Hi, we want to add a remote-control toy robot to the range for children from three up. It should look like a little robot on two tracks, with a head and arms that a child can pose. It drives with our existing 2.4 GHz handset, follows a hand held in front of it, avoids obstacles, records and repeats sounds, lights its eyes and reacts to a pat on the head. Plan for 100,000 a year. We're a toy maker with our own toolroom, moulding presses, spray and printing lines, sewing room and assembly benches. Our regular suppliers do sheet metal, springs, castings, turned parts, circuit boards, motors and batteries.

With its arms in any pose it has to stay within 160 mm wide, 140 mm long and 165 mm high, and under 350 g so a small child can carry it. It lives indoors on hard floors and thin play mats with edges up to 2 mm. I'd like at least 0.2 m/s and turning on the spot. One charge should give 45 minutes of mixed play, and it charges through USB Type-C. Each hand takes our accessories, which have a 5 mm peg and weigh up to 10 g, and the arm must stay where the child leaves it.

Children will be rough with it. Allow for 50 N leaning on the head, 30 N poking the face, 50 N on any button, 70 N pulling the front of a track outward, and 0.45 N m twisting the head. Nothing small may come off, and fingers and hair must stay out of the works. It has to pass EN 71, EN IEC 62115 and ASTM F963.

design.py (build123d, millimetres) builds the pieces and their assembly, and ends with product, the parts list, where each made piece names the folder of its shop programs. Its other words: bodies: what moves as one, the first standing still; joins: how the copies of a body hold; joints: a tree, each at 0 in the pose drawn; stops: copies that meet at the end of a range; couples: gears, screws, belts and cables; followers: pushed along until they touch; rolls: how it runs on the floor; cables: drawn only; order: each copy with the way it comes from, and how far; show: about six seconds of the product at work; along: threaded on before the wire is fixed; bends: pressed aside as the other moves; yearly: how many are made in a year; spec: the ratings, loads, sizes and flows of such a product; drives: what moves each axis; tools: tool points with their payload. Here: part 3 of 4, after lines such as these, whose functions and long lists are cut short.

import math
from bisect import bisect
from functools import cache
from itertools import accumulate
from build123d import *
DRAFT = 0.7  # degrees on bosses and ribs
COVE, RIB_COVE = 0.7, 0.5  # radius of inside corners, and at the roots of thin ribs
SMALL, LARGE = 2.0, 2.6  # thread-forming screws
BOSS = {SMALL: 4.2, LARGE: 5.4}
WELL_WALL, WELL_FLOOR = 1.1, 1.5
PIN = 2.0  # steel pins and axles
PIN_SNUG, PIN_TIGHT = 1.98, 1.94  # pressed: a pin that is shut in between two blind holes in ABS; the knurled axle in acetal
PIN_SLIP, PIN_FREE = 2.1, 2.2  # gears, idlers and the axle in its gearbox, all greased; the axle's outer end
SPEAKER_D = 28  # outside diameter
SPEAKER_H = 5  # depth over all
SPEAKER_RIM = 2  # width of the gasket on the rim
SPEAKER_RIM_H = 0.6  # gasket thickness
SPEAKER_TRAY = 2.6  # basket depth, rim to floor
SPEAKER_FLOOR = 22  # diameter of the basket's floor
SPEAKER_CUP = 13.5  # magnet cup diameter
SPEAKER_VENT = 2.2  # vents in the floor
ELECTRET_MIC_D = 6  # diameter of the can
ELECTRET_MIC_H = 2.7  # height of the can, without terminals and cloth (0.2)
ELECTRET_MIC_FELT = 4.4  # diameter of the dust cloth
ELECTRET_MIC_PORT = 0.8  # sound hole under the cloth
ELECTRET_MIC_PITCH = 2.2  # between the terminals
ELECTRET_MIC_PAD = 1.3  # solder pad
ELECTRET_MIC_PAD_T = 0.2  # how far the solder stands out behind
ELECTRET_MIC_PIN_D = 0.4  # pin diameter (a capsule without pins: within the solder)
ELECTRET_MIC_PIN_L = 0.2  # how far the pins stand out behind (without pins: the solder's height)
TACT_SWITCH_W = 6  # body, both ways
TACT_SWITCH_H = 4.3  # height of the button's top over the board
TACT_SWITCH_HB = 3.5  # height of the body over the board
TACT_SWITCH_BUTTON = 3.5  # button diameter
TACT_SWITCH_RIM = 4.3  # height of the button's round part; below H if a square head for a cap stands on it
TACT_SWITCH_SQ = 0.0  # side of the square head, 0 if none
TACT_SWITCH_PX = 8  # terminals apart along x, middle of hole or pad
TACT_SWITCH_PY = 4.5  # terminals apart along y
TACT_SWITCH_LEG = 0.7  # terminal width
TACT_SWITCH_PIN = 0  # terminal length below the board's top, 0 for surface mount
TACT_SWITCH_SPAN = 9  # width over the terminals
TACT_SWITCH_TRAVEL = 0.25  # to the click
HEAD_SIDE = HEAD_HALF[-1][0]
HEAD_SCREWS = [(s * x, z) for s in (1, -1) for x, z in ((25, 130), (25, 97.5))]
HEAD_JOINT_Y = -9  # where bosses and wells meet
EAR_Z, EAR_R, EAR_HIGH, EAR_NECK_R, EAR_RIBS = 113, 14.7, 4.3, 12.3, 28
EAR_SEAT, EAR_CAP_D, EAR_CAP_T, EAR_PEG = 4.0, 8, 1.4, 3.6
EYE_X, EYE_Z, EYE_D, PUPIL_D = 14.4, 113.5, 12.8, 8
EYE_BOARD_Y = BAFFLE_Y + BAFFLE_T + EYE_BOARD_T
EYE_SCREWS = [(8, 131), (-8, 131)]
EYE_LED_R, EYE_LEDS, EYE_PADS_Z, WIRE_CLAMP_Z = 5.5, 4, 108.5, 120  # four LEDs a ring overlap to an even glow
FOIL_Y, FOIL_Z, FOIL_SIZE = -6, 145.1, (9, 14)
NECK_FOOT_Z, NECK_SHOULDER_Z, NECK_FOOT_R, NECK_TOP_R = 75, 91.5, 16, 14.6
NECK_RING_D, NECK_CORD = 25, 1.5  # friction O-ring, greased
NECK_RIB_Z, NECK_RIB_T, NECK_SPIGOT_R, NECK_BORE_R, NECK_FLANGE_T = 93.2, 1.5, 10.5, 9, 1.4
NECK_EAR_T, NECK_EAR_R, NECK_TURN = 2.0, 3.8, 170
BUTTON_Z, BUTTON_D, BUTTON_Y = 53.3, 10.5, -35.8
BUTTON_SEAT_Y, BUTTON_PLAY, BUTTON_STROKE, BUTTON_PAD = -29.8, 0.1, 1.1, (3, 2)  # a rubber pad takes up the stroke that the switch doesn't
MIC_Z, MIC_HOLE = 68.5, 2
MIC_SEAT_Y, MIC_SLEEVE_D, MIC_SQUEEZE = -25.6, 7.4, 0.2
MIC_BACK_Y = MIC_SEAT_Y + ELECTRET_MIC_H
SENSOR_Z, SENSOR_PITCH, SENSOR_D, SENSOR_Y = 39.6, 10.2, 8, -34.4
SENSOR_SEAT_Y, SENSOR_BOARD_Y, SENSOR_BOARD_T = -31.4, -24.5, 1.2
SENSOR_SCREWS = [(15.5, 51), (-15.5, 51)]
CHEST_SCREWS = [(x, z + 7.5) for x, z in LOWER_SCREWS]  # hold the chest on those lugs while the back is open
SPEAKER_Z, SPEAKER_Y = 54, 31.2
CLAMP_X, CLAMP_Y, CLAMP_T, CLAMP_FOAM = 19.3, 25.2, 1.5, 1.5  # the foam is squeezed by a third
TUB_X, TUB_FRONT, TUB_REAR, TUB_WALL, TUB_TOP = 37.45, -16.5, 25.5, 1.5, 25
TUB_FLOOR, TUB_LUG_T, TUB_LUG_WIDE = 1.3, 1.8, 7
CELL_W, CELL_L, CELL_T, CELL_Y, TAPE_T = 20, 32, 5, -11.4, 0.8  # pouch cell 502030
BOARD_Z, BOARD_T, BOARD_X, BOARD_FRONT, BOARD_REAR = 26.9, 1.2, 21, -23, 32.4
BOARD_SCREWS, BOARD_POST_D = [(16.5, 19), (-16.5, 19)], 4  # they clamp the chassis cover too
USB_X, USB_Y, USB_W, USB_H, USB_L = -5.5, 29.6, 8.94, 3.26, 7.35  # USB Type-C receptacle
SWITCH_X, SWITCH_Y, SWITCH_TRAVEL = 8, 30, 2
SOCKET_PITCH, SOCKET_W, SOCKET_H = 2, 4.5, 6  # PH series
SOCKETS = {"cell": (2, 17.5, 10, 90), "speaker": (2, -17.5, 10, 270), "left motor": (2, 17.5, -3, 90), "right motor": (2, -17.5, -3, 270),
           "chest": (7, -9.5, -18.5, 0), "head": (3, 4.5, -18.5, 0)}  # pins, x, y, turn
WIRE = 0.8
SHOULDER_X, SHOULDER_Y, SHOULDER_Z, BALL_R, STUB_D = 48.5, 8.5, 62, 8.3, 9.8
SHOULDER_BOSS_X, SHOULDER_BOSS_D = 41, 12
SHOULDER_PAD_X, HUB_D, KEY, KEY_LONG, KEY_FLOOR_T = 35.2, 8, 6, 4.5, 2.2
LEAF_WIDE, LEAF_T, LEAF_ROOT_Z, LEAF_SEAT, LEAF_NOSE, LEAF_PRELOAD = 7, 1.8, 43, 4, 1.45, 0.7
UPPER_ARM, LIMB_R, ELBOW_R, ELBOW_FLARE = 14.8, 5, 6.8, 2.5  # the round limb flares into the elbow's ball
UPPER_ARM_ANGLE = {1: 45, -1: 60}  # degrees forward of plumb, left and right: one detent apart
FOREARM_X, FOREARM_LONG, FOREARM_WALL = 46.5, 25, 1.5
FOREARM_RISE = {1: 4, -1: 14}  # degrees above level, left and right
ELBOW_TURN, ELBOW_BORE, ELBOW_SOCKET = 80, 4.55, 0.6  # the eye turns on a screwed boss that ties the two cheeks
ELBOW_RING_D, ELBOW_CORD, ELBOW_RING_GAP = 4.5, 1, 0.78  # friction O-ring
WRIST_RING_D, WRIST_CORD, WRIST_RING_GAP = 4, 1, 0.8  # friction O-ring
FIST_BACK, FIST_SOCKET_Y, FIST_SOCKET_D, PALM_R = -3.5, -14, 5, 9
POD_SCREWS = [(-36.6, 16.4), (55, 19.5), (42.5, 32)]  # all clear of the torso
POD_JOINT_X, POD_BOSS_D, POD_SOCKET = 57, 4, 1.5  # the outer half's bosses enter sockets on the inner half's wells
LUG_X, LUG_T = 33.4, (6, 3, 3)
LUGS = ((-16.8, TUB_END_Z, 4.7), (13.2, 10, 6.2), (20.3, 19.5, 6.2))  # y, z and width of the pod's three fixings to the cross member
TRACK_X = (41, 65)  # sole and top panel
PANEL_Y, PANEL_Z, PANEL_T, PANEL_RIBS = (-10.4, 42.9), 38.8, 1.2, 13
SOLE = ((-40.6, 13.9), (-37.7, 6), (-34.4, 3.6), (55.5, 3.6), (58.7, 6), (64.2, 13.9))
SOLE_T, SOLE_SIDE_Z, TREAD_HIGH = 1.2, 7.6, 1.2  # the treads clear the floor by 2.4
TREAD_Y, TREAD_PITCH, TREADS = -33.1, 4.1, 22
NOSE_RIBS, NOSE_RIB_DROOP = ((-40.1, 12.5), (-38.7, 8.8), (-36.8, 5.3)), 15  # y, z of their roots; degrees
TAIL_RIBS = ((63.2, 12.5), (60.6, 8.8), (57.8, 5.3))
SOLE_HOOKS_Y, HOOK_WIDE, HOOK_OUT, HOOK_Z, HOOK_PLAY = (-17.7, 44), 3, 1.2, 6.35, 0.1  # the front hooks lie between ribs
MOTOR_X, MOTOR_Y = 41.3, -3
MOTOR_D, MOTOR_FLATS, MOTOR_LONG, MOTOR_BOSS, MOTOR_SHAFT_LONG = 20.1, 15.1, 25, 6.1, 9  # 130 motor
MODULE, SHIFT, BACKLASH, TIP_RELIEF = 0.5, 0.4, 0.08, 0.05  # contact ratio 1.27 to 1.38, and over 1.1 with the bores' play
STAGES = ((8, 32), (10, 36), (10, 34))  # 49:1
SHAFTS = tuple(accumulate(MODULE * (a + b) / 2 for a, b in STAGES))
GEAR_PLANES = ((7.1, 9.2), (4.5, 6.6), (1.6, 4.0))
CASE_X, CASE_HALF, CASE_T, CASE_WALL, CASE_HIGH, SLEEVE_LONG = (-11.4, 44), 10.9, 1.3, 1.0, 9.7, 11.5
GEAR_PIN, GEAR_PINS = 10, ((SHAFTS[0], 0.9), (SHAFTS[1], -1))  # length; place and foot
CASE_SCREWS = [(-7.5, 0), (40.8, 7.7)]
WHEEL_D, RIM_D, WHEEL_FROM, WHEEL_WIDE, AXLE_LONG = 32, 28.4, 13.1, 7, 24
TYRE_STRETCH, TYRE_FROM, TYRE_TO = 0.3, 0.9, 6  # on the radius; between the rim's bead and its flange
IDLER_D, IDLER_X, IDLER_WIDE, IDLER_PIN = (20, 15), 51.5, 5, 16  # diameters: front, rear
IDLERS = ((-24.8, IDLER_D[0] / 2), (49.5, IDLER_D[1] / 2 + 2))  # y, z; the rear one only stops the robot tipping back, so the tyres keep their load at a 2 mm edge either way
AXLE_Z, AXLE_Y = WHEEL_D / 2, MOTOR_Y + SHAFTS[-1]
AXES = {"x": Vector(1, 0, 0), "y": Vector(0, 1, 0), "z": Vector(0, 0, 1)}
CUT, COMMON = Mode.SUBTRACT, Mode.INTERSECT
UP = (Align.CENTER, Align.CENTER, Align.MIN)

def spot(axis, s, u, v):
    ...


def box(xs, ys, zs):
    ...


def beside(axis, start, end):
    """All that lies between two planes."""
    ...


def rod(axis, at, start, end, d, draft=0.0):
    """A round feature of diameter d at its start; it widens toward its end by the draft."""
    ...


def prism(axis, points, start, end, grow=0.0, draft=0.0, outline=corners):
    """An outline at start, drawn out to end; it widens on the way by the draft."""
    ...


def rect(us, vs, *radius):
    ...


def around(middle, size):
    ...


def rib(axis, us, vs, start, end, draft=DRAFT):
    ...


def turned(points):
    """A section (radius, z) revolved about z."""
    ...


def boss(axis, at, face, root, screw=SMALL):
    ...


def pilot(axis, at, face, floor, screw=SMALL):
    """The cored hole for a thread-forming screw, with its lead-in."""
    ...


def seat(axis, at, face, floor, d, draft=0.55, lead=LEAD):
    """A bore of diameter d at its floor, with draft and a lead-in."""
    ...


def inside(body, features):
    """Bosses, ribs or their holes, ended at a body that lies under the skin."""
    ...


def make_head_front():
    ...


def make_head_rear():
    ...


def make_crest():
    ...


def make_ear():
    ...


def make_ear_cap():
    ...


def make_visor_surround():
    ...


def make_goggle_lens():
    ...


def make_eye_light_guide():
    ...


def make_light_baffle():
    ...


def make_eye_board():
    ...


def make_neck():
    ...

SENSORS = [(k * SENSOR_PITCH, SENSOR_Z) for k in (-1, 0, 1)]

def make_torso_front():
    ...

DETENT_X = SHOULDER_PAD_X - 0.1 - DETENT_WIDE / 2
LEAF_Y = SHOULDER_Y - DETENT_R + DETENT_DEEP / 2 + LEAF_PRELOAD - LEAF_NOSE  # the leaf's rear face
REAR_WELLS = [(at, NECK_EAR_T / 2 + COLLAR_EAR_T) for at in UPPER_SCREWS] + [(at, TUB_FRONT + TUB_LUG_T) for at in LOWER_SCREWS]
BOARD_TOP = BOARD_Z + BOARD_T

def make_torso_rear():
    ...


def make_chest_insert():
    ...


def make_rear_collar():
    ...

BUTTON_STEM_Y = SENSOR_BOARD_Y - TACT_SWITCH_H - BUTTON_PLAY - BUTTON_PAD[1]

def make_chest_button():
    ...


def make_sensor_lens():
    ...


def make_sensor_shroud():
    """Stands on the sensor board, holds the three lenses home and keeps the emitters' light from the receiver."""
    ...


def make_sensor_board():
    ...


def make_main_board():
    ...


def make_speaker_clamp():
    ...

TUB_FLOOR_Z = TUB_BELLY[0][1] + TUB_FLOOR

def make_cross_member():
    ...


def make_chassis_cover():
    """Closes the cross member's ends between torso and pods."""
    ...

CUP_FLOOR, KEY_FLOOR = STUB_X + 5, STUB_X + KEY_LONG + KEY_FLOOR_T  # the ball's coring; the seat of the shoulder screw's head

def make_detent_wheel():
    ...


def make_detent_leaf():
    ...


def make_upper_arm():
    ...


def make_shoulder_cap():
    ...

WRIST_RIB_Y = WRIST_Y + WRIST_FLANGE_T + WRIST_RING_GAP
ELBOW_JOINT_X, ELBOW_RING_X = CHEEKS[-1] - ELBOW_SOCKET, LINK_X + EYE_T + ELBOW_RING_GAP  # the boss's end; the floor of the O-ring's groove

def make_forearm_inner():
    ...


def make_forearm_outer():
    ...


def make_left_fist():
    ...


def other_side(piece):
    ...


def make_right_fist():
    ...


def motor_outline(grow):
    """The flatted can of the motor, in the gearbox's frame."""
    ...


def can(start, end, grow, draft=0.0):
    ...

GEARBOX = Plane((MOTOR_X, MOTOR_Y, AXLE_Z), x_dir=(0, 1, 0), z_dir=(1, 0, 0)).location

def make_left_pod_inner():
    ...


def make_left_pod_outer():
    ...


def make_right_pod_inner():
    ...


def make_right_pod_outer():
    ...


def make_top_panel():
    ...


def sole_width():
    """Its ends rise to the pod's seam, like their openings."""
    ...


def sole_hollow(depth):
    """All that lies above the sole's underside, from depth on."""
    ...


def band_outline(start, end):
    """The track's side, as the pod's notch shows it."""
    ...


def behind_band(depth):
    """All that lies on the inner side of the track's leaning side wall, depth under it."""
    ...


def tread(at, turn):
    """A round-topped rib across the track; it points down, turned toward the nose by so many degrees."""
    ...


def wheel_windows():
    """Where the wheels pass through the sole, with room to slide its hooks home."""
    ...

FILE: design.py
@cache
def make_left_sole():
    (inner, outer), floor = TRACK_X, SOLE[2][1]
    with BuildPart() as sole:
        add(prism("x", SOLE, inner - 1, 70))
        add([tread((TREAD_Y + k * TREAD_PITCH, floor), 0) for k in range(TREADS)])
        add([tread(at, s * (90 - NOSE_RIB_DROOP)) for ribs, s in ((NOSE_RIBS, 1), (TAIL_RIBS, -1)) for at in ribs])
        add(sole_hollow(SOLE_T) & behind_band(SOLE_T).fuse(beside("x", 0, 55)), mode=CUT)
        add([rib("z", around(x, 2 * SOLE_T), around(y, HOOK_WIDE), SOLE_SIDE_Z, floor + 0.5) for x in TRACK_X for y in SOLE_HOOKS_Y])
        add(sole_width().fuse(band_outline(outer - 1, 70) & behind_band(0)), mode=COMMON)
        for x, s in zip(TRACK_X, (-1, 1)):  # hooks on the halves' rims
            root, tip = x - s * 0.6, x + s * HOOK_OUT
            for front, rear in (around(y, HOOK_WIDE) for y in SOLE_HOOKS_Y):
                plan = prism("z", [(root, front), (tip - s * 0.3, front), (tip, front + 0.3), (tip, rear - 0.3), (tip - s * 0.3, rear), (root, rear)], 0, SOLE_SIDE_Z)
                add(plan & prism("y", [(root, HOOK_Z), (tip - s * 0.3, HOOK_Z), (tip + s, HOOK_Z + 1.3), (root, HOOK_Z + 3)], front - 1, rear + 1))
        add(wheel_windows(), mode=CUT)
    return sole.part


def make_right_sole():
    return other_side(make_left_sole())


# ---- Drives ----
CASE = rect(CASE_X, (-CASE_HALF, CASE_HALF), 3.2)


def make_gearbox_case():
    with BuildPart() as case:
        add(prism("z", CASE, CASE_HIGH, 0, draft=-0.55))
        room = prism("z", CASE, CASE_T, CASE_HIGH + 1, -CASE_WALL - 0.1, 0.55)
        add(room.fillet(0.55, room.edges().group_by(Axis.Z)[0]), mode=CUT)
        add(can(0.1, -SLEEVE_LONG, 1.24, -0.55))  # the motor's sleeve
        bore = can(0, -SLEEVE_LONG - 1, 0.06, 0.55)
        add(bore.fillet(0.55, bore.edges().group_by(Axis.Z)[-1]), mode=CUT)
        add([boss("z", at, CASE_HIGH, 0.5) for at in CASE_SCREWS])
        (front, _), (x, y), r = *CASE_SCREWS, BOSS[SMALL] / 2
        webs = ((CASE_X[0], front), around(0, 1.4)), ((x - r - 0.1, x + 4), (y, y + 4)), ((x, x + 4), (y - r - 0.1, y + 4))  # tie the bosses to the wall
        add(inside(prism("z", CASE, 0, CASE_HIGH + 1, -CASE_WALL / 2), [rib("z", *web, CASE_HIGH, 0.5) for web in webs]))
        add([rod("z", (SHAFTS[0], 0), GEAR_PLANES[1][0] - 0.3, 0.5, 4, DRAFT), rod("z", (SHAFTS[1], 0), -2, 0.5, 4)])
        add([pilot("z", at, CASE_HIGH, CASE_HIGH - 7) for at in CASE_SCREWS], mode=CUT)
        add([rod("z", (0, 0), -1, 2, MOTOR_BOSS + 0.1), *(rod("z", (x, 0), z, 5, PIN_SNUG) for x, z in GEAR_PINS), rod("z", (SHAFTS[2], 0), -1, 2, PIN_SLIP)], mode=CUT)
    return case.part


def make_gearbox_cover():
    with BuildPart() as cover:
        add(prism("z", CASE, CASE_HIGH, CASE_HIGH + CASE_T))
        add(rod("z", (SHAFTS[1], 0), GEAR_PLANES[1][1] + 0.25, CASE_HIGH, 4))
        add(rod("z", (SHAFTS[0], 0), CASE_HIGH, CASE_HIGH + CASE_T + 1, 4.2))  # caps the first gear's pin
        add([box(around(x, 5), (s * (CASE_HALF - CASE_WALL - 0.1), s * (CASE_HALF - CASE_WALL - 1.1)), (CASE_HIGH - 1.2, CASE_HIGH)) for x in (-2, 31) for s in (1, -1)])  # locating lips
        add([rod("z", at, 0, 12, SMALL + 0.3) for at in CASE_SCREWS] + [rod("z", (x, 0), 0, z + GEAR_PIN + 0.1, PIN_SLIP) for x, z in GEAR_PINS] + [rod("z", (SHAFTS[2], 0), 0, 12, PIN_SLIP)], mode=CUT)
    return cover.part


def teeth(count, shift, start, end):
    """Involute teeth of 20 degrees. A pinion has a tooth on +x; a wheel has a gap there, and is thinned by the backlash."""
    pitch, angle = MODULE * count / 2, math.radians(20)
    base, root, tip = pitch * math.cos(angle), pitch - MODULE * (1.25 - shift), pitch + MODULE * (1 + shift) - (TIP_RELIEF if shift > 0 else 0)
    involute = lambda r: math.tan(a := math.acos(min(base / r, 1))) - a
    half = lambda r: (MODULE * (math.pi / 2 + 2 * shift * math.tan(angle)) - (0 if shift > 0 else BACKLASH)) / (2 * pitch) + involute(pitch) - involute(r)
    low, edges = max(base, root), []
    for k in range(count):
        middle = (k + (0 if shift > 0 else 0.5)) * 2 * math.pi / count
        at = lambda r, a: Vector(r * math.cos(middle + a), r * math.sin(middle + a), start)
        for s in (-1, 1):
            edges.append(Edge.make_three_point_arc(*(at(r, s * half(r)) for r in (low, (low + tip) / 2, tip))))
            edges += [Edge.make_line(at(root, s * half(low)), at(low, s * half(low)))] if root < base else []
        edges += [Edge.make_line(at(tip, -half(tip)), at(tip, half(tip))), Edge.make_line(at(root, half(low)), at(root, 2 * math.pi / count - half(low)))]
    return Solid.extrude(Face(Wire(edges)), (0, 0, end - start))


def compound_gear(stage):
    wheel, pinion = GEAR_PLANES[stage], GEAR_PLANES[stage + 1]
    with BuildPart() as gear:
        add(teeth(STAGES[stage][1], -SHIFT, *wheel))
        add(teeth(STAGES[stage + 1][0], SHIFT, pinion[0] - 0.1, wheel[0]))
        add(rod("z", (0, 0), 0, 12, PIN_SLIP), mode=CUT)
    return gear.part


PINION_HUB, PINION_END = (MOTOR_SHAFT_LONG - 4.6, MOTOR_SHAFT_LONG - 3.4), MOTOR_SHAFT_LONG + 0.2


def make_pinion():
    with BuildPart() as pinion:
        add(teeth(STAGES[0][0], SHIFT, PINION_HUB[1], PINION_END))
        add(rod("z", (0, 0), *PINION_HUB, 5.4))
        add(seat("z", (0, 0), PINION_HUB[0], PINION_END + 1, PIN - 0.04, 0, 0.2), mode=CUT)
    return pinion.part


def make_first_gear():
    with BuildPart() as gear:
        add(compound_gear(0))
        add(rod("z", (0, 0), GEAR_PLANES[0][1], CASE_HIGH - 0.15, 4.2) - rod("z", (0, 0), 0, 12, PIN_SLIP))  # thrust hub
    return gear.part


def make_second_gear():
    return compound_gear(1)


def make_output_gear():
    with BuildPart() as gear:
        add(teeth(STAGES[2][1], -SHIFT, *GEAR_PLANES[2]))
        add(rod("z", (0, 0), CASE_T + 0.1, GEAR_PLANES[2][0], 5))
        add(rod("z", (0, 0), 0, 12, PIN_TIGHT), mode=CUT)
    return gear.part


AXLE_KNURLS = ((CASE_T + 0.3, GEAR_PLANES[2][1]), (WHEEL_FROM + 0.5, WHEEL_FROM + WHEEL_WIDE - 0.5))


def steel_pin(length):
    with BuildPart() as pin:
        Cylinder(PIN / 2, length, align=UP)
        chamfer(pin.edges().filter_by(GeomType.CIRCLE), 0.2)
    return pin.part


def make_drive_axle():
    return steel_pin(AXLE_LONG)

def make_wheel():
    r, w = RIM_D / 2, WHEEL_WIDE
    with BuildPart() as wheel:
        with BuildSketch(Plane.XZ) as section:
            Polygon((PIN_TIGHT / 2 + 0.3, 0), (2.6, 0), (2.7, w - 1.4), (r - 1.35, w - 1.4), (r - 1.25, 0), (r, 0), (r + 0.5, 0.4), (r + 0.5, TYRE_FROM), (r, TYRE_FROM),
                    (r, TYRE_TO), (r + 0.9, TYRE_TO), (r + 0.9, w), (PIN_TIGHT / 2, w), (PIN_TIGHT / 2, 0.3), align=None)
            fillet([corner for corner in section.vertices() if abs(corner.Y - w + 1.4) < 0.01], COVE)  # the web's roots
        revolve(axis=Axis.Z)
        with PolarLocations(0, 5):
            add(rib("z", (2, r - 0.8), around(0, 0.95), 2.8, w - 1))
    return wheel.part


def make_tyre():
    with BuildPart() as tyre:
        with BuildSketch(Plane.XZ):
            with Locations((RIM_D / 2 - TYRE_STRETCH, 0)):
                Rectangle((WHEEL_D - RIM_D) / 2 + TYRE_STRETCH, TYRE_TO - TYRE_FROM, align=Align.MIN)
        revolve(axis=Axis.Z)
        fillet([e for e in tyre.edges().filter_by(GeomType.CIRCLE) if e.radius > RIM_D / 2], 0.7)
    return tyre.part


def idler_of(d):
    r, w = d / 2, IDLER_WIDE / 2
    half = [(PIN_SLIP / 2, w - 0.2), (PIN_SLIP / 2 + 0.2, w), (2.3, w), (2.4, 0.8), (r - 1.6, 0.8), (r - 1.5, w - 0.3), (r - 0.15, w - 0.3)]
    with BuildPart() as idler:
        with BuildSketch(Plane.XZ):
            with BuildLine():
                Polyline(*half[::-1], *((x, -z) for x, z in half))
                ThreePointArc((half[-1][0], -half[-1][1]), (r, 0), half[-1])
            make_face()
        revolve(axis=Axis.Z)
    return idler.part


def make_front_idler():
    return idler_of(IDLER_D[0])


def make_rear_idler():
    return idler_of(IDLER_D[1])


# ---- Bought parts ----
def make_screw(d, length):
    """Pan-head thread-forming screw with a cross recess."""
    head, high = 1.9 * d, 0.83 * d
    with BuildPart() as screw:
        with BuildSketch(Plane.XZ):
            Polygon((0, -length), (0.1 * d, -length), (d / 2, 0.8 * d - length), (d / 2, 0), (head / 2, 0), (head / 2, 0.58 * high), (0.34 * head, high), (0, high), align=None)
        revolve(axis=Axis.Z)
        with Locations((0, 0, high)):
            Box(1.1 * d, 0.25 * d, high, mode=CUT)
            Box(0.25 * d, 1.1 * d, high, mode=CUT)
    return screw.part


def make_o_ring(bore, cord):
    with BuildPart() as ring:
        Torus((bore + cord) / 2, cord / 2)
    return ring.part


def make_motor():
    with BuildPart() as motor:
        extrude(motor_outline(0), -(MOTOR_LONG - 5))
        fillet(motor.faces().sort_by(Axis.Z)[-1].edges(), 0.9)
        extrude(motor_outline(-0.5).moved(Pos(0, 0, 5 - MOTOR_LONG)), -5)  # plastic end cap
        add([rod("z", (0, 0), 0, 1.6, MOTOR_BOSS), rod("z", (0, 0), -MOTOR_LONG, -MOTOR_LONG - 1.5, MOTOR_BOSS)])
        add(rod("z", (0, 0), -2.6, 2, PIN + 0.04), mode=CUT)
        add([box(around(s * 6.6, 0.4), around(0, 2), (-MOTOR_LONG, -MOTOR_LONG - 3)) for s in (1, -1)])  # terminals
    return motor.part


def make_motor_shaft():
    with BuildPart() as shaft:
        add(rod("z", (0, 0), -2.5, MOTOR_SHAFT_LONG, PIN))
        chamfer(shaft.edges().group_by(Axis.Z)[-1], 0.2)
    return shaft.part


def make_cell():
    with BuildPart() as cell:
        Box(CELL_W, CELL_L, CELL_T, align=(Align.CENTER, Align.MIN, Align.MIN))
        fillet(cell.edges().filter_by(Axis.Y), 1.5)
    return cell.part


def make_pad(size, thickness):
    with BuildPart() as pad:
        Box(*size, thickness, align=UP)
    return pad.part


def make_bumper(d, high):
    with BuildPart() as bumper:
        add(turned([(0, 0), (d / 2, 0), (0.42 * d, -high), (0, -high)]))
    return bumper.part


def make_microphone_sleeve():
    with BuildPart() as sleeve:
        Cylinder(MIC_SLEEVE_D / 2, ELECTRET_MIC_H, align=UP)
        Hole((ELECTRET_MIC_D - MIC_SQUEEZE) / 2)
    return sleeve.part


def make_wire_clamp():
    with BuildPart() as clamp:
        Box(9, 4, 2.2, align=UP)
        add(box(around(0, 5.2), (-3, 3), around(1, WIRE)), mode=CUT)
    return clamp.part


def make_speaker_basket():
    a, b, g = SPEAKER_D / 2 - SPEAKER_RIM - 0.8, SPEAKER_FLOOR / 2, -SPEAKER_RIM_H
    with BuildPart() as basket:
        with BuildSketch(Plane.XZ):  # 0.5 mm sheet, pressed to a tray with a flat rim
            with BuildLine():
                Polyline((0, -SPEAKER_TRAY), (b, -SPEAKER_TRAY), (a, g), (SPEAKER_D / 2, g), (SPEAKER_D / 2, g - 0.5), (a + 0.5, g - 0.5), (b + 0.4, -SPEAKER_TRAY - 0.5), (0, -SPEAKER_TRAY - 0.5), close=True)
            make_face()
        revolve(axis=Axis.Z)
        with PolarLocations((SPEAKER_CUP + SPEAKER_FLOOR) / 4, 6):
            Cylinder(SPEAKER_VENT / 2, 100, mode=Mode.SUBTRACT)
        with Locations((0, 0, -SPEAKER_H)):
            Cylinder(SPEAKER_CUP / 2, SPEAKER_H - SPEAKER_TRAY, align=(Align.CENTER, Align.CENTER, Align.MIN))  # the magnet in its cup
        fillet(basket.edges().group_by(Axis.Z)[0], 0.5)
    return basket.part


def make_speaker_cone():
    a, g, c = SPEAKER_D / 2 - SPEAKER_RIM, -SPEAKER_RIM_H, SPEAKER_CUP * 0.36
    roll, low = 0.07 * SPEAKER_D, -SPEAKER_TRAY + 0.6
    with BuildPart() as cone:
        with BuildSketch(Plane.XZ):  # rim, roll, cone and dome: one curve drawn twice, 0.25 mm apart
            with BuildLine():
                for up in (0, 0.25):
                    Line((a - 0.02, g + up), (a - 0.8, g + up))
                    ThreePointArc((a - 0.8, g + up), (a - 0.8 - roll / 2, g + up + 0.1 * roll), (a - 0.8 - roll, g + up))
                    Line((a - 0.8 - roll, g + up), (c, low + up))
                    ThreePointArc((c, low + up), (c / 2, low + up + 0.19 * c), (0, low + up + 0.25 * c))
                Line((a - 0.02, g), (a - 0.02, g + 0.25))
                Line((0, low + 0.25 * c), (0, low + 0.25 * c + 0.25))
            make_face()
        revolve(axis=Axis.Z)
    return cone.part


def make_speaker_gasket():
    with BuildPart() as gasket:
        Cylinder(SPEAKER_D / 2, SPEAKER_RIM_H, align=(Align.CENTER, Align.CENTER, Align.MAX))
        Cylinder(SPEAKER_D / 2 - SPEAKER_RIM, SPEAKER_RIM_H, align=(Align.CENTER, Align.CENTER, Align.MAX), mode=Mode.SUBTRACT)
    return gasket.part


def make_speaker_terminals():
    wide = (SPEAKER_FLOOR - SPEAKER_CUP) / 2 - 0.6
    with BuildPart() as terminals:
        with Locations((0, -(SPEAKER_FLOOR + SPEAKER_CUP) / 4, -SPEAKER_TRAY - 0.5)):
            Box(SPEAKER_CUP * 0.38, wide, 0.6, align=(Align.CENTER, Align.CENTER, Align.MAX))
        with Locations((-SPEAKER_CUP * 0.1, -(SPEAKER_FLOOR + SPEAKER_CUP) / 4, -SPEAKER_TRAY - 1.1), (SPEAKER_CUP * 0.1, -(SPEAKER_FLOOR + SPEAKER_CUP) / 4, -SPEAKER_TRAY - 1.1)):
            Cylinder(min(wide, SPEAKER_CUP * 0.2) * 0.4, 0.2, align=(Align.CENTER, Align.CENTER, Align.MAX))  # solder
    return terminals.part


def make_electret_mic_can():
    with BuildPart() as can:
        Cylinder(ELECTRET_MIC_D / 2, ELECTRET_MIC_H, align=(Align.CENTER, Align.CENTER, Align.MIN))
        fillet(can.edges().group_by(Axis.Z)[-1], 0.25)
        fillet(can.edges().group_by(Axis.Z)[0], 0.15)  # the edge is rolled over the board
        Cylinder(ELECTRET_MIC_D / 2 - 0.6, 0.2, align=(Align.CENTER, Align.CENTER, Align.MIN), mode=Mode.SUBTRACT)
        with Locations((0, 0, 0.2)):
            Cylinder(ELECTRET_MIC_D / 2 - 0.2, ELECTRET_MIC_H - 0.4, align=(Align.CENTER, Align.CENTER, Align.MIN), mode=Mode.SUBTRACT)
        with Locations((0, 0, ELECTRET_MIC_H)):
            Cylinder(ELECTRET_MIC_PORT / 2, 1, mode=Mode.SUBTRACT)
    return can.part


def make_electret_mic_cloth():
    with BuildPart() as cloth:
        with Locations((0, 0, ELECTRET_MIC_H)):
            Cylinder(ELECTRET_MIC_FELT / 2, 0.2, align=(Align.CENTER, Align.CENTER, Align.MIN))
    return cloth.part


def make_electret_mic_board():
    with BuildPart() as board:
        with Locations((0, 0, 0.2)):
            Cylinder(ELECTRET_MIC_D / 2 - 0.2, 0.4, align=(Align.CENTER, Align.CENTER, Align.MIN))
    return board.part


def make_electret_mic_terminals():
    with BuildPart() as terminals:
        with Locations((-ELECTRET_MIC_PITCH / 2, 0, 0.2), (ELECTRET_MIC_PITCH / 2, 0, 0.2)):
            Cylinder(ELECTRET_MIC_PAD / 2, ELECTRET_MIC_PAD_T + 0.2, align=(Align.CENTER, Align.CENTER, Align.MAX))
            Cylinder(ELECTRET_MIC_PIN_D / 2, ELECTRET_MIC_PIN_L + 0.2, align=(Align.CENTER, Align.CENTER, Align.MAX))
        with Locations((ELECTRET_MIC_PITCH / 2, 0, 0.2)):  # the track that joins ground to the can
            Box(ELECTRET_MIC_D / 2 - 0.6 - ELECTRET_MIC_PITCH / 2, ELECTRET_MIC_PAD / 2, 0.05, align=(Align.MIN, Align.CENTER, Align.MAX))
    return terminals.part


def make_tact_switch_body():
    side, pin = TACT_SWITCH_W / 2, TACT_SWITCH_PX / 2
    leg = [(side - 0.3, 1), (side - 0.3, 1.3), (side + 0.7, 1.3), (side + 0.7, 0.3), (TACT_SWITCH_SPAN / 2, 0.3), (TACT_SWITCH_SPAN / 2, 0), (side + 0.4, 0), (side + 0.4, 1)]
    if TACT_SWITCH_PIN:  # kinked, so that it holds in the board until it is soldered
        leg = [(side - 0.3, 1), (side - 0.3, 1.3), (pin + 0.15, 1.3), (pin + 0.15, 0), (TACT_SWITCH_SPAN / 2, -1), (pin + 0.15, -2), (pin + 0.1, -TACT_SWITCH_PIN),
               (pin - 0.1, -TACT_SWITCH_PIN), (pin - 0.15, -2), (TACT_SWITCH_SPAN / 2 - 0.3, -1), (pin - 0.15, 0), (pin - 0.15, 1)]
    with BuildPart() as body:
        with Locations((0, 0, (TACT_SWITCH_HB - 0.4) / 2)):
            Box(TACT_SWITCH_W, TACT_SWITCH_W, TACT_SWITCH_HB - 0.4)
        with Locations((0, 0, TACT_SWITCH_HB - 0.2)):
            Box(TACT_SWITCH_W - 0.3, TACT_SWITCH_W - 0.3, 0.4)  # the steel cover
        with Locations(*[(s * 0.38 * TACT_SWITCH_W, t * 0.38 * TACT_SWITCH_W, TACT_SWITCH_HB + 0.1) for s in (-1, 1) for t in (-1, 1)]):
            Cylinder(0.07 * TACT_SWITCH_W, 0.2)  # the pegs that rivet it on
        with Locations((0, 0, TACT_SWITCH_HB)):
            Cylinder(TACT_SWITCH_BUTTON / 2 + 0.1, 2.6, mode=Mode.SUBTRACT)
        for y in (-TACT_SWITCH_PY / 2, TACT_SWITCH_PY / 2):
            with BuildSketch(Plane.XZ.offset(y)):
                with BuildLine():
                    Polyline(*leg, close=True)
                make_face()
                mirror(about=Plane.YZ)
            extrude(amount=TACT_SWITCH_LEG / 2, both=True)
    return body.part


def make_tact_switch_button():
    with BuildPart() as button:
        with Locations((0, 0, TACT_SWITCH_HB - 0.8)):
            Cylinder(TACT_SWITCH_BUTTON / 2, TACT_SWITCH_RIM - TACT_SWITCH_HB + 0.8, align=(Align.CENTER, Align.CENTER, Align.MIN))
        chamfer(button.faces().sort_by(Axis.Z)[-1].edges(), 0.15)
        if TACT_SWITCH_SQ:
            with Locations((0, 0, (TACT_SWITCH_RIM + TACT_SWITCH_H) / 2)):
                Box(TACT_SWITCH_SQ, TACT_SWITCH_SQ, TACT_SWITCH_H - TACT_SWITCH_RIM)  # a cap presses onto it
    return button.part


def make_power_switch():
    with BuildPart() as body:
        Box(8.6, 4.5, 4.4, align=UP)
        add(box(around(0, 2 + SWITCH_TRAVEL), (1.25, 3), around(2.2, 1.7)), mode=CUT)
    return body.part


def make_power_switch_lever():
    with BuildPart() as lever:
        add(box(around(-SWITCH_TRAVEL / 2, 2), (1.3, 6.25), around(2.2, 1.5)))
    return lever.part


def make_usb_socket():
    with BuildPart() as socket:
        add(prism("y", rect(around(0, USB_W), (0, USB_H), 1.3), -USB_L / 2, USB_L / 2))
        add(prism("y", rect(around(0, USB_W), (0, USB_H), 1.3), USB_L / 2 - 6.2, USB_L, -0.3), mode=CUT)
        add(box(around(0, 6.7), (-USB_L / 2, USB_L / 2 - 1.5), around(USB_H / 2, 0.7)))  # tongue
    return socket.part


def plug_shape(pins, grow, top):
    long = (pins - 1) * SOCKET_PITCH + 2.7
    return [box(around(0, long + grow), around(0, 3.3 + grow), (1.5, top)), box(around(0, 1 + grow), (0, SOCKET_W / 2 + grow), (2.5, top))]


def make_socket(pins):
    with BuildPart() as socket:
        Box((pins - 1) * SOCKET_PITCH + 3.9, SOCKET_W, SOCKET_H, align=UP)
        add(plug_shape(pins, 0.01, SOCKET_H + 1), mode=CUT)
    return socket.part


def make_plug(pins):
    with BuildPart() as plug:
        add(plug_shape(pins, 0.04, SOCKET_H + 1.5))
    return plug.part


# ---- Places ----
SIDES = {1: "Left", -1: "Right"}
FORWARD = Rot(90, 0, 0)  # a piece's z looks along -y
ELBOW = {s: (SHOULDER_Y - UPPER_ARM * math.sin(math.radians(a)), SHOULDER_Z - UPPER_ARM * math.cos(math.radians(a))) for s, a in UPPER_ARM_ANGLE.items()}
PUSH_SWITCH = Pos(0, SENSOR_BOARD_Y, BUTTON_Z) * FORWARD
MICROPHONE = Pos(0, MIC_BACK_Y, MIC_Z) * FORWARD
SPEAKER = Pos(0, SPEAKER_Y, SPEAKER_Z) * Rot(-90, 0, 180)
CELL_Z = TUB_FLOOR_Z + TAPE_T


def driven(axis, at, face, way):
    """A screw whose head bears at face, and whose shank points one way along the axis."""
    return Plane(spot(axis, face, *at), z_dir=AXES[axis] * -way).location


def gearbox(s, along=0.0, out=0.0, across=0.0):
    """The right drive is the left one turned over."""
    return Pos(0, 0, AXLE_Z) * Rot(0, 90 - 90 * s, 0) * Pos(0, 0, -AXLE_Z) * GEARBOX * Pos(along, across, out)


def outward(s, x, y, z):
    return Pos(s * x, y, z) * Rot(0, s * 90, 0)


def shoulder(s):
    return Pos(s * SHOULDER_X, SHOULDER_Y, SHOULDER_Z) * Rot(-UPPER_ARM_ANGLE[s], 0, 0) * Rot(0, 0, 90 - 90 * s)


def elbow(s):
    return Pos(s * FOREARM_X, *ELBOW[s]) * Rot(-FOREARM_RISE[s], 0, 0)


def forearm_place(s):
    return elbow(s) * Rot(0, 90 - 90 * s, 0)


def wrist(s):
    return elbow(s) * Pos(0, -FOREARM_LONG, 0)


def socket_place(name):
    _, x, y, turn = SOCKETS[name]
    return Pos(x, y, BOARD_TOP) * Rot(0, 0, turn)


def sockets_of(pins):
    return [socket_place(name) for name in SOCKETS if SOCKETS[name][0] == pins]


if __name__ == "__main__":
    screw_6, screw_8, screw_10, screw_12, screw_large = make_screw(SMALL, 6), make_screw(SMALL, 8), make_screw(SMALL, 10), make_screw(SMALL, 12), make_screw(LARGE, 10)
    ear, ear_cap, lens, panel, front_idler, rear_idler = make_ear(), make_ear_cap(), make_sensor_lens(), make_top_panel(), make_front_idler(), make_rear_idler()
    case, cover, motor, shaft, pinion = make_gearbox_case(), make_gearbox_cover(), make_motor(), make_motor_shaft(), make_pinion()
    first, second, output, axle, wheel, tyre = make_first_gear(), make_second_gear(), make_output_gear(), make_drive_axle(), make_wheel(), make_tyre()
    detent, leaf, upper, cap, inner, outer = make_detent_wheel(), make_detent_leaf(), make_upper_arm(), make_shoulder_cap(), make_forearm_inner(), make_forearm_outer()
    gear_pin, idler_pin = steel_pin(GEAR_PIN), steel_pin(IDLER_PIN)
    elbow_ring, wrist_ring, socket_2, plug_2 = make_o_ring(ELBOW_RING_D, ELBOW_CORD), make_o_ring(WRIST_RING_D, WRIST_CORD), make_socket(2), make_plug(2)
    assembly = Compound(children=[
        Location() * make_cross_member(),  # Cross member-1
        Location() * make_chassis_cover(),  # Chassis cover-1
        Location() * make_torso_front(),  # Torso front-1
        Location() * make_torso_rear(),  # Torso rear-1
        Location() * make_chest_insert(),  # Chest insert-1
        Location() * make_rear_collar(),  # Rear collar-1
        Pos(0, BUTTON_SEAT_Y, BUTTON_Z) * FORWARD * make_chest_button(),  # Chest button-1
        Pos(0, BUTTON_STEM_Y, BUTTON_Z) * FORWARD * make_bumper(*BUTTON_PAD),  # Button pad-1
        *[Pos(x, SENSOR_SEAT_Y, z) * FORWARD * lens for x, z in SENSORS],  # Sensor lens
        Pos(0, SENSOR_BOARD_Y, SENSOR_Z) * FORWARD * make_sensor_shroud(),  # Sensor shroud-1
        Pos(0, SENSOR_BOARD_Y + SENSOR_BOARD_T, BUTTON_Z) * FORWARD * make_sensor_board(),  # Sensor board-1
        PUSH_SWITCH * make_tact_switch_body(),  # Push switch-1
        PUSH_SWITCH * make_tact_switch_button(),  # Push switch plunger-1
        MICROPHONE * make_electret_mic_can(),  # Microphone can-1
        MICROPHONE * make_electret_mic_cloth(),  # Microphone cloth-1
        MICROPHONE * make_electret_mic_board(),  # Microphone board-1
        MICROPHONE * make_electret_mic_terminals(),  # Microphone terminals-1
        MICROPHONE * make_microphone_sleeve(),  # Microphone sleeve-1
        SPEAKER * make_speaker_basket(),  # Speaker basket-1
        SPEAKER * make_speaker_cone(),  # Speaker cone-1
        SPEAKER * make_speaker_gasket(),  # Speaker gasket-1
        SPEAKER * make_speaker_terminals(),  # Speaker terminals-1
        Pos(0, CLAMP_Y, SPEAKER_Z) * FORWARD * make_speaker_clamp(),  # Speaker clamp-1
        Pos(0, CLAMP_Y, SPEAKER_Z) * Rot(-90, 0, 0) * make_pad((9, 9), CLAMP_FOAM),  # Speaker foam-1
        Pos(0, CELL_Y + CELL_L / 2, TUB_FLOOR_Z) * make_pad((CELL_W - 4, CELL_L - 8), TAPE_T),  # Foam tape-1
        Pos(0, CELL_Y, CELL_Z) * make_cell(),  # Cell-1
        Pos(0, 0, BOARD_Z) * make_main_board(),  # Main board-1
        Pos(USB_X, USB_Y, BOARD_TOP) * make_usb_socket(),  # USB socket-1
        Pos(SWITCH_X, SWITCH_Y, BOARD_TOP) * make_power_switch(),  # Power switch-1
        Pos(SWITCH_X, SWITCH_Y, BOARD_TOP) * make_power_switch_lever(),  # Power switch lever-1
        *[place * socket_2 for place in sockets_of(2)],  # Two-pin socket
        *[place * plug_2 for place in sockets_of(2)],  # Two-pin plug
        socket_place("head") * make_socket(3),  # Three-pin socket-1
        socket_place("head") * make_plug(3),  # Three-pin plug-1
        socket_place("chest") * make_socket(7),  # Seven-pin socket-1
        socket_place("chest") * make_plug(7),  # Seven-pin plug-1
        *[driven("y", at, face + WELL_FLOOR, -1) * screw_large for at, face in REAR_WELLS],  # Torso screw
        *[driven("y", at, TUB_FRONT + TUB_LUG_T, -1) * screw_6 for at in CHEST_SCREWS],  # Chest screw
        *[driven("z", at, BOARD_TOP, -1) * screw_8 for at in BOARD_SCREWS],  # Main board screw
        *[driven("y", at, SENSOR_BOARD_Y + SENSOR_BOARD_T, -1) * screw_6 for at in SENSOR_SCREWS],  # Sensor board screw
        *[driven("y", (s * CLAMP_X, SPEAKER_Z), CLAMP_Y - CLAMP_T, 1) * screw_6 for s in SIDES],  # Clamp screw
        Location() * make_neck(),  # Neck-1
        Pos(0, 0, NECK_SHOULDER_Z + NECK_CORD / 2 - 0.05) * make_o_ring(NECK_RING_D, NECK_CORD),  # Neck O-ring-1
        Location() * make_head_front(),  # Head front-1
        Location() * make_head_rear(),  # Head rear-1
        Location() * make_crest(),  # Crest-1
        Pos(0, FOIL_Y, FOIL_Z - 0.1) * make_pad(FOIL_SIZE, 0.1),  # Touch foil-1
        *[outward(s, HEAD_SIDE + 0.05, 0, EAR_Z) * ear for s in SIDES],  # Ear
        *[outward(s, HEAD_SIDE + 0.05 + EAR_SEAT, 0, EAR_Z) * ear_cap for s in SIDES],  # Ear cap
        Location() * make_visor_surround(),  # Visor surround-1
        Location() * make_goggle_lens(),  # Goggle lens-1
        Location() * make_eye_light_guide(),  # Eye light guide-1
        Location() * make_light_baffle(),  # Light baffle-1
        Pos(0, EYE_BOARD_Y, EYE_Z) * FORWARD * make_eye_board(),  # Eye board-1
        Pos(1, EYE_BOARD_Y, WIRE_CLAMP_Z) * Rot(-90, 0, 0) * make_wire_clamp(),  # Wire clamp-1
        *[driven("y", at, EYE_BOARD_Y, -1) * screw_8 for at in EYE_SCREWS],  # Eye board screw
        *[driven("y", at, HEAD_JOINT_Y + WELL_FLOOR, -1) * screw_6 for at in HEAD_SCREWS],  # Head screw
        *[shoulder(s) * Pos(SHOULDER_PAD_X - 0.1 - SHOULDER_X, 0, 0) * Rot(0, 90, 0) * detent for s in SIDES],  # Detent wheel
        *[Pos(s * DETENT_X, LEAF_Y, LEAF_ROOT_Z) * FORWARD * leaf for s in SIDES],  # Detent leaf
        *[driven("y", (s * DETENT_X, LEAF_ROOT_Z), LEAF_Y - LEAF_T, 1) * screw_6 for s in SIDES],  # Leaf screw
        *[shoulder(s) * upper for s in SIDES],  # Upper arm
        *[shoulder(s) * driven("x", (0, 0), KEY_FLOOR, -1) * screw_large for s in SIDES],  # Shoulder screw
        *[shoulder(s) * cap for s in SIDES],  # Shoulder cap
        *[outward(s, FOREARM_X + ELBOW_RING_X - ELBOW_RING_GAP / 2, *ELBOW[s]) * elbow_ring for s in SIDES],  # Elbow O-ring
        *[forearm_place(s) * inner for s in SIDES],  # Forearm inner
        *[forearm_place(s) * outer for s in SIDES],  # Forearm outer
        *[forearm_place(s) * driven("x", (0, 0), ELBOW_JOINT_X - WELL_FLOOR, 1) * screw_10 for s in SIDES],  # Forearm screw
        *[elbow(s) * Pos(0, WRIST_RIB_Y - WRIST_RING_GAP / 2, 0) * FORWARD * wrist_ring for s in SIDES],  # Wrist O-ring
        wrist(1) * make_left_fist(),  # Left fist-1
        wrist(-1) * make_right_fist(),  # Right fist-1
        Location() * make_left_pod_inner(),  # Left pod inner-1
        Location() * make_left_pod_outer(),  # Left pod outer-1
        Location() * make_left_sole(),  # Left sole-1
        Location() * make_right_pod_inner(),  # Right pod inner-1
        Location() * make_right_pod_outer(),  # Right pod outer-1
        Location() * make_right_sole(),  # Right sole-1
        *[Pos(s * sum(TRACK_X) / 2, 0, PANEL_Z) * panel for s in SIDES],  # Top panel
        *[driven("x", at, s * (POD_JOINT_X - WELL_FLOOR), s) * screw_6 for s in SIDES for at in POD_SCREWS],  # Pod screw
        *[driven("z", (s * LUG_X, LUGS[0][0]), LUGS[0][1] + LUG_T[0], -1) * screw_12 for s in SIDES],  # Front lug screw
        *[driven("z", (s * LUG_X, y), z + thick, -1) * screw_8 for s in SIDES for (y, z, _), thick in zip(LUGS[1:], LUG_T[1:])],  # Lug screw
        *[outward(s, IDLER_X, *IDLERS[0]) * front_idler for s in SIDES],  # Front idler
        *[outward(s, IDLER_X, *IDLERS[1]) * rear_idler for s in SIDES],  # Rear idler
        *[outward(s, IDLER_X - IDLER_PIN / 2, *at) * idler_pin for s in SIDES for at in IDLERS],  # Idler pin
        *[gearbox(s) * case for s in SIDES],  # Gearbox case
        *[gearbox(s) * cover for s in SIDES],  # Gearbox cover
        *[gearbox(s, x, CASE_HIGH + CASE_T, y) * screw_6 for s in SIDES for x, y in CASE_SCREWS],  # Gearbox screw
        *[gearbox(s) * motor for s in SIDES],  # Motor
        *[gearbox(s) * shaft for s in SIDES],  # Motor shaft
        *[gearbox(s) * pinion for s in SIDES],  # Pinion
        *[gearbox(s, x, z) * gear_pin for s in SIDES for x, z in GEAR_PINS],  # Gear pin
        *[gearbox(s, SHAFTS[0]) * first for s in SIDES],  # First gear
        *[gearbox(s, SHAFTS[1]) * second for s in SIDES],  # Second gear
        *[gearbox(s, SHAFTS[2]) * output for s in SIDES],  # Output gear
        *[gearbox(s, SHAFTS[2]) * axle for s in SIDES],  # Drive axle
        *[gearbox(s, SHAFTS[2], WHEEL_FROM) * wheel for s in SIDES],  # Wheel
        *[gearbox(s, SHAFTS[2], WHEEL_FROM + TYRE_FROM) * tyre for s in SIDES],  # Tyre
    ])


# ---- The product ----
def made(material, finish, *names, **more):
    return {name: {"folder": name.lower().replace(" ", "_"), "material": material, "finish": finish, **more} for name in names}


def bought(what, *names, **more):
    return {name: {"bought": what, **more} for name in names}


def unit(what, *parts):
    return {name: {"bought": what, "material": material, "finish": finish, "grams": grams} for name, material, finish, grams in parts}


def copies(name, *numbers):
    return [f"{name}-{k}" for k in numbers]


def put(names, way=None, travel=0):
    return {"put": names if isinstance(names, list) else [names], **({"from": way, "travel": travel} if way else {})}


def plug_in(*names):
    """With the torso's back open: over the socket from behind, then down."""
    return {"put": [PLUGS[name] for name in names], "path": [[0, 0, 8], [0, 60, 0]]}


def plug_pin(name, k):
    """Where wire k leaves a plug."""
    return list((socket_place(name) * Pos((k - (SOCKETS[name][0] - 1) / 2) * SOCKET_PITCH, 0, SOCKET_H + 1.5)).position)


def lead(colour, *through, d=WIRE):
    return {"d": d, "finish": f"{colour} plastic", "through": [list(point) for point in through]}


ABOVE, BELOW, AHEAD, BEHIND = [0, 0, 1], [0, 0, -1], [0, -1, 0], [0, 1, 0]
WHITE, BLACK = "#e9ebee plastic", "#222326 plastic"
SHOULDER_RANGE = {1: [-4, 200], -1: [-16, 190]}  # from the pod's front slope to its top, with the head turned aside
FLEXION = {s: 90 + FOREARM_RISE[s] - UPPER_ARM_ANGLE[s] for s in SIDES}
bodies = {"frame": ["Cross member-1"], "button": ["Chest button-1", "Button pad-1"], "plunger": ["Push switch plunger-1"], "slider": ["Power switch lever-1"],
          "head": [*(f"{name}-1" for name in ("Head front", "Head rear", "Crest", "Touch foil", "Visor surround", "Goggle lens", "Eye light guide", "Light baffle", "Eye board", "Wire clamp")),
                   *copies("Ear", 1, 2), *copies("Ear cap", 1, 2), *copies("Eye board screw", 1, 2), *copies("Head screw", 1, 2, 3, 4)]}
joints = [{"name": "neck", "type": "hinge", "on": "frame", "moves": "head", "at": [0, 0, NECK_RIB_Z], "axis": ABOVE, "range": [-NECK_TURN, NECK_TURN], "holds_by": ["Neck O-ring-1", "Head front-1"]},
          {"name": "button", "type": "slide", "on": "frame", "moves": "button", "at": [0, BUTTON_SEAT_Y, BUTTON_Z], "axis": BEHIND, "range": [0, BUTTON_STROKE],
           "holds_by": "hand"},  # the switch's spring and the pad push it back, up to its play
          {"name": "push switch", "type": "slide", "on": "frame", "moves": "plunger", "at": [0, SENSOR_BOARD_Y - TACT_SWITCH_H, BUTTON_Z], "axis": BEHIND, "range": [0, TACT_SWITCH_TRAVEL]},
          {"name": "power", "type": "slide", "on": "frame", "moves": "slider", "at": [SWITCH_X, SWITCH_Y + 2, BOARD_TOP + 2.2], "axis": [1, 0, 0], "range": [0, SWITCH_TRAVEL],
           "holds_by": ["Power switch-1", "Power switch lever-1"]}]
stops = [{"joint": "neck", "at": s * NECK_TURN, "between": ["Head rear-1", "Neck-1"]} for s in SIDES] + [{"joint": "button", "at": BUTTON_STROKE, "between": ["Chest button-1", "Sensor board-1"]}]
board_parts = ["USB socket-1", "Power switch-1", *copies("Two-pin socket", 1, 2, 3, 4), "Three-pin socket-1", "Seven-pin socket-1"]
PLUGS = dict(zip(SOCKETS, [*copies("Two-pin plug", 1, 2, 3, 4), "Seven-pin plug-1", "Three-pin plug-1"]))
joins = [*([a, b, "glue"] for a, b in (("Touch foil-1", "Crest-1"), ("Wire clamp-1", "Eye board-1"), ("Foam tape-1", "Cross member-1"), ("Cell-1", "Foam tape-1"),
                                       ("Button pad-1", "Chest button-1"), ("Speaker foam-1", "Speaker clamp-1"))),  # all self-adhesive
         ["Rear collar-1", "Torso rear-1", "glue"], ["Neck-1", "Torso front-1", "press"],  # solvent cement and a light press: both hold until the torso's screws clamp them
         ["Microphone can-1", "Microphone sleeve-1", "press"], ["Microphone sleeve-1", "Chest insert-1", "press"], ["Push switch-1", "Sensor board-1", "solder"],
         *([part, "Main board-1", "solder"] for part in board_parts),
         *([plug, plug.replace("plug", "socket"), "press"] for plug in PLUGS.values())]  # a plug holds by its contacts and a friction lock, and pulls out by hand
bends = [["Button pad-1", "Push switch plunger-1"]]
couples, drives, tools, wheels, pods, arms = [], [], [], [], [], []

for n, (s, Side) in enumerate(SIDES.items(), 1):
    side, out, inward, two, three = Side.lower(), [s, 0, 0], [-s, 0, 0], (2 * n - 1, 2 * n), (3 * n - 2, 3 * n - 1, 3 * n)
    fist, pod_inner, pod_outer = f"{Side} fist-1", f"{Side} pod inner-1", f"{Side} pod outer-1"
    bodies |= {f"{side} wheel": [f"{name}-{n}" for name in ("Drive axle", "Output gear", "Wheel", "Tyre")], f"{side} second gear": [f"Second gear-{n}"], f"{side} first gear": [f"First gear-{n}"],
               f"{side} rotor": [f"Motor shaft-{n}", f"Pinion-{n}"], f"{side} front idler": [f"Front idler-{n}"], f"{side} rear idler": [f"Rear idler-{n}"],
               f"{side} upper arm": [f"{name}-{n}" for name in ("Upper arm", "Detent wheel", "Shoulder screw", "Shoulder cap")],
               f"{side} forearm": [f"{name}-{n}" for name in ("Forearm inner", "Forearm outer", "Forearm screw", "Elbow O-ring")], f"{side} fist": [fist, f"Wrist O-ring-{n}"]}
    turning = [("drive", "wheel", AXLE_Y, AXLE_Z), ("second gear", "second gear", MOTOR_Y + SHAFTS[1], AXLE_Z), ("first gear", "first gear", MOTOR_Y + SHAFTS[0], AXLE_Z), ("rotor", "rotor", MOTOR_Y, AXLE_Z),
               ("front idler", "front idler", *IDLERS[0]), ("rear idler", "rear idler", *IDLERS[1])]
    joints += [{"name": f"{side} {name}", "type": "hinge", "on": "frame", "moves": f"{side} {body}", "at": [s * IDLER_X, y, z], "axis": [1, 0, 0]} for name, body, y, z in turning]
    joints += [{"name": f"{side} shoulder", "type": "hinge", "on": "frame", "moves": f"{side} upper arm", "at": [s * SHOULDER_BOSS_X, SHOULDER_Y, SHOULDER_Z], "axis": [-1, 0, 0],
                "range": SHOULDER_RANGE[s], "after": {"neck": -90 * s}, "holds_by": [f"Detent leaf-{n}", f"Detent wheel-{n}"]},
               {"name": f"{side} elbow", "type": "hinge", "on": f"{side} upper arm", "moves": f"{side} forearm", "at": [s * SHOULDER_X, *ELBOW[s]], "axis": [-1, 0, 0],
                "range": [-ELBOW_TURN - FLEXION[s], ELBOW_TURN - FLEXION[s]], "after": {"neck": -90 * s, f"{side} shoulder": 90}, "holds_by": [f"Elbow O-ring-{n}", f"Upper arm-{n}"]},
               {"name": f"{side} wrist", "type": "hinge", "on": f"{side} forearm", "moves": f"{side} fist", "at": list(wrist(s).position), "axis": list(wrist(s).y_axis.direction),
                "holds_by": [f"Wrist O-ring-{n}", f"Forearm outer-{n}"]}]
    stops += [{"joint": f"{side} elbow", "at": end * ELBOW_TURN - FLEXION[s], "between": [f"Forearm outer-{n}", f"Upper arm-{n}"]} for end in (1, -1)]
    train = [("rotor", "Pinion"), ("first gear", "First gear"), ("second gear", "Second gear"), ("drive", "Output gear")]
    couples += [{"follows": f"{side} {fast}", "drive": f"{side} {slow}", "ratio": -b / a, "between": [f"{small}-{n}", f"{large}-{n}"]}
                for (fast, small), (slow, large), (a, b) in zip(train, train[1:], STAGES)][::-1]
    # At 3.7 V, behind its resettable fuse, the 6 V motor runs 7000 rpm, and gives 0.6 mN m at its best efficiency and 1.8 stalled; 49:1 at 75 % makes 0.02 and 0.066 N m. 143 rpm is 0.24 m/s.
    drives.append({"joint": f"{side} drive", "by": [f"Motor-{n}", f"Motor shaft-{n}"], "rated": 0.02, "peak": 0.066, "speed": 855})
    tools.append({"on": fist, "at": list((wrist(s) * Pos(0, FIST_SOCKET_Y, PALM_R)).position), "payload_kg": 0.01})
    wheels += [[f"{side} drive", f"Tyre-{n}"], [f"{side} front idler", f"Front idler-{n}"]]
    bends.append([f"Detent leaf-{n}", f"Detent wheel-{n}"])
    joins += [[f"{a}-{n}", f"{b}-{n}", "press"] for a, b in (("Pinion", "Motor shaft"), ("Output gear", "Drive axle"), ("Wheel", "Drive axle"))]
    joins += [[pin, host, "press"] for name, host in (("Gear pin", f"Gearbox case-{n}"), ("Idler pin", pod_inner)) for pin in copies(name, *two)]  # light: blind holes at both ends keep them in
    joins.append([f"Tyre-{n}", f"Wheel-{n}", "press"])  # stretched over the bead into the rim's groove
    joins += [[f"{a}-{n}", f"{b}-{n}", "glue"] for a, b in (("Shoulder cap", "Upper arm"), ("Ear cap", "Ear"), ("Forearm inner", "Forearm outer"))]  # solvent cement, so that no small part comes off
    pods += [{"group": f"{side} axle", "steps": [put(f"Drive axle-{n}"), put(f"Output gear-{n}", inward, 6)]},
             {"group": f"{side} road wheel", "steps": [put(f"Wheel-{n}"), put(f"Tyre-{n}", inward, 8)]},
             {"group": f"{side} motor", "steps": [put([f"Motor-{n}", f"Motor shaft-{n}"]), put(f"Pinion-{n}", out, 6)]},
             {"group": f"{side} gearbox", "steps": [put(f"Gearbox case-{n}"), put(copies("Gear pin", *two), out, 14), put(f"@{side} axle", out, 12), put(f"Second gear-{n}", out, 24), put(f"First gear-{n}", out, 22),
                                                    put(f"Gearbox cover-{n}", out, 20), put(copies("Gearbox screw", *two), out, 10), put(f"@{side} road wheel", out, 14), put(f"@{side} motor", inward, 24)]},
             {"group": f"{side} pod", "steps": [put(pod_inner), put(copies("Idler pin", *two), out, 20), put([f"Front idler-{n}", f"Rear idler-{n}"], out, 20), put(f"@{side} gearbox", out, 50),
                                                {"put": [f"{Side} sole-1"], "path": [[s * (HOOK_OUT + 0.1), 0, 0], [0, 0, -20]]},
                                                put(f"Top panel-{n}", out, 28), put(pod_outer, out, 30), put(copies("Pod screw", *three), inward, 28)]},
             put(f"@{side} pod", ABOVE, 40), put([f"Front lug screw-{n}", *copies("Lug screw", *two)], ABOVE, 24)]
    arms += [{"group": f"{side} hand", "steps": [put(fist), put(f"Wrist O-ring-{n}", list(wrist(s).y_axis.direction), 3)]},
             {"group": f"{side} arm", "steps": [put(f"Forearm outer-{n}"), put(f"Elbow O-ring-{n}", inward, 14), put(f"Upper arm-{n}", inward, 16), put(f"@{side} hand", inward, 14),
                                                put(f"Forearm inner-{n}", inward, 16), put(f"Forearm screw-{n}", inward, 14)]},
             put(f"@{side} arm", out, 25), put(f"Shoulder screw-{n}", out, 16), put(f"Shoulder cap-{n}", out, 10)]

order = [put("Cross member-1"), *pods, put("Foam tape-1", ABOVE, 25), put("Cell-1", ABOVE, 25), put("Chassis cover-1", ABOVE, 30),
         {"group": "main board", "steps": [put("Main board-1"), put([part for part in board_parts if part != "Power switch-1"], ABOVE, 10), put(["Power switch-1", "Power switch lever-1"], ABOVE, 10)]},
         put("@main board", ABOVE, 20), put(copies("Main board screw", 1, 2), ABOVE, 15), put([PLUGS["left motor"], PLUGS["right motor"]], ABOVE, 10),
         {"group": "sensor board", "steps": [put("Sensor board-1"), put(["Push switch-1", "Push switch plunger-1"], AHEAD, 8)]},
         {"group": "microphone", "steps": [put([f"Microphone {part}-1" for part in ("can", "cloth", "board", "terminals")]), put("Microphone sleeve-1", AHEAD, 5)]},
         {"group": "button", "steps": [put("Chest button-1"), put("Button pad-1", BEHIND, 8)]},
         {"group": "chest", "steps": [put("Torso front-1"), put("Chest insert-1", BEHIND, 40), put("@microphone", BEHIND, 28), put("@button", BEHIND, 40), put(copies("Sensor lens", 1, 2, 3), BEHIND, 40),
                                      put("Sensor shroud-1", BEHIND, 35), put("@sensor board", BEHIND, 32), put(copies("Sensor board screw", 1, 2), BEHIND, 32)]},
         put("@chest", AHEAD, 50), put(copies("Chest screw", 1, 2), BEHIND, 50), plug_in("chest"),
         *({"group": f"ear {n}", "steps": [put(f"Ear-{n}"), put(f"Ear cap-{n}", [s, 0, 0], 6)]} for n, s in enumerate(SIDES, 1)),
         {"group": "crest", "steps": [put("Crest-1"), put("Touch foil-1", BELOW, 15)]},
         {"group": "neck", "steps": [put("Neck-1"), {"put": ["Neck O-ring-1"], "in_place": "opened"}]},  # the ring is stretched over the flange
         {"group": "head", "steps": [put("Head front-1"), *(put(f"{name}-1", BEHIND, 40) for name in ("Visor surround", "Goggle lens", "Eye light guide", "Light baffle", "Eye board", "Wire clamp")),
                                     put(copies("Eye board screw", 1, 2), BEHIND, 30), put("@ear 1", BEHIND, 20), put("@ear 2", BEHIND, 20), put("@crest", BEHIND, 32), put("@neck", BEHIND, 20),
                                     put("Head rear-1", BEHIND, 40), put(copies("Head screw", 1, 2, 3, 4), BEHIND, 40)]},
         put("@head", BEHIND, 30), plug_in("head"),
         {"group": "speaker clamp", "steps": [put("Speaker clamp-1"), put("Speaker foam-1", BEHIND, 8)]},
         {"group": "back", "steps": [put("Torso rear-1"), put("Rear collar-1", AHEAD, 26), put([f"Speaker {part}-1" for part in ("basket", "cone", "gasket", "terminals")], AHEAD, 35),
                                     *({"put": [f"Detent wheel-{n}"], "path": [[-s * 11.5, 0, 0], [0, -20, 0]]} for n, s in enumerate(SIDES, 1)),
                                     put(copies("Detent leaf", 1, 2), AHEAD, 8), put(copies("Leaf screw", 1, 2), AHEAD, 12),
                                     put("@speaker clamp", AHEAD, 30), put(copies("Clamp screw", 1, 2), AHEAD, 35)]},
         plug_in("speaker", "cell"), put("@back", BEHIND, 85), put(copies("Torso screw", 1, 2, 3, 4), BEHIND, 60), *arms]

# Rails: USB 5 V, 0.22 A, feeds the charger, and holds the power switch's transistors off, so that the charger sees only the cell.
# The cell gives 3.7 V through a 2 A fuse to the red LED (2 mA), and through those transistors, which cut the drives, to the two H-bridges, the amplifier, the eyes (40 mA) and the regulator:
# 1.5 A with both motors stalled and the speaker at its peak, 0.29 A mean in mixed play (driving for half of the time on 0.15 A a motor). 3.3 V, 50 mA, feeds controller, memory, receiver and sensors.
# Each motor: one H-bridge, a resettable fuse (holds 0.25 A, trips under the 0.55 A of a stall), a red and a black lead. Speaker: a bridged amplifier, 0.36 W at most, and two leads, long enough to lay the back aside.
# Chest: supply, ground, button, microphone, 38 kHz receiver and two emitters on seven leads. Head: the eyes' supply, their switched return and the touch foil on three leads through the neck, with a slack loop.
LOOP_Z, UNDER_Z, SENSOR_BACK = BOARD_TOP + SOCKET_H + 1.5, BOARD_Z - 2.2, SENSOR_BOARD_Y + SENSOR_BOARD_T


def through_notch(name, k, x, y):
    """From under the main board up through its notch, and over into a plug."""
    end = plug_pin(name, k)
    way = [end[0] - x, end[1] - y, 0]
    return [([x, y, BOARD_TOP - 0.5], ABOVE), ([x, y, LOOP_Z], ABOVE), ([x + way[0] / 2, y + way[1] / 2, LOOP_Z + math.hypot(*way) / 2], way), (end, BELOW)]


cables = []
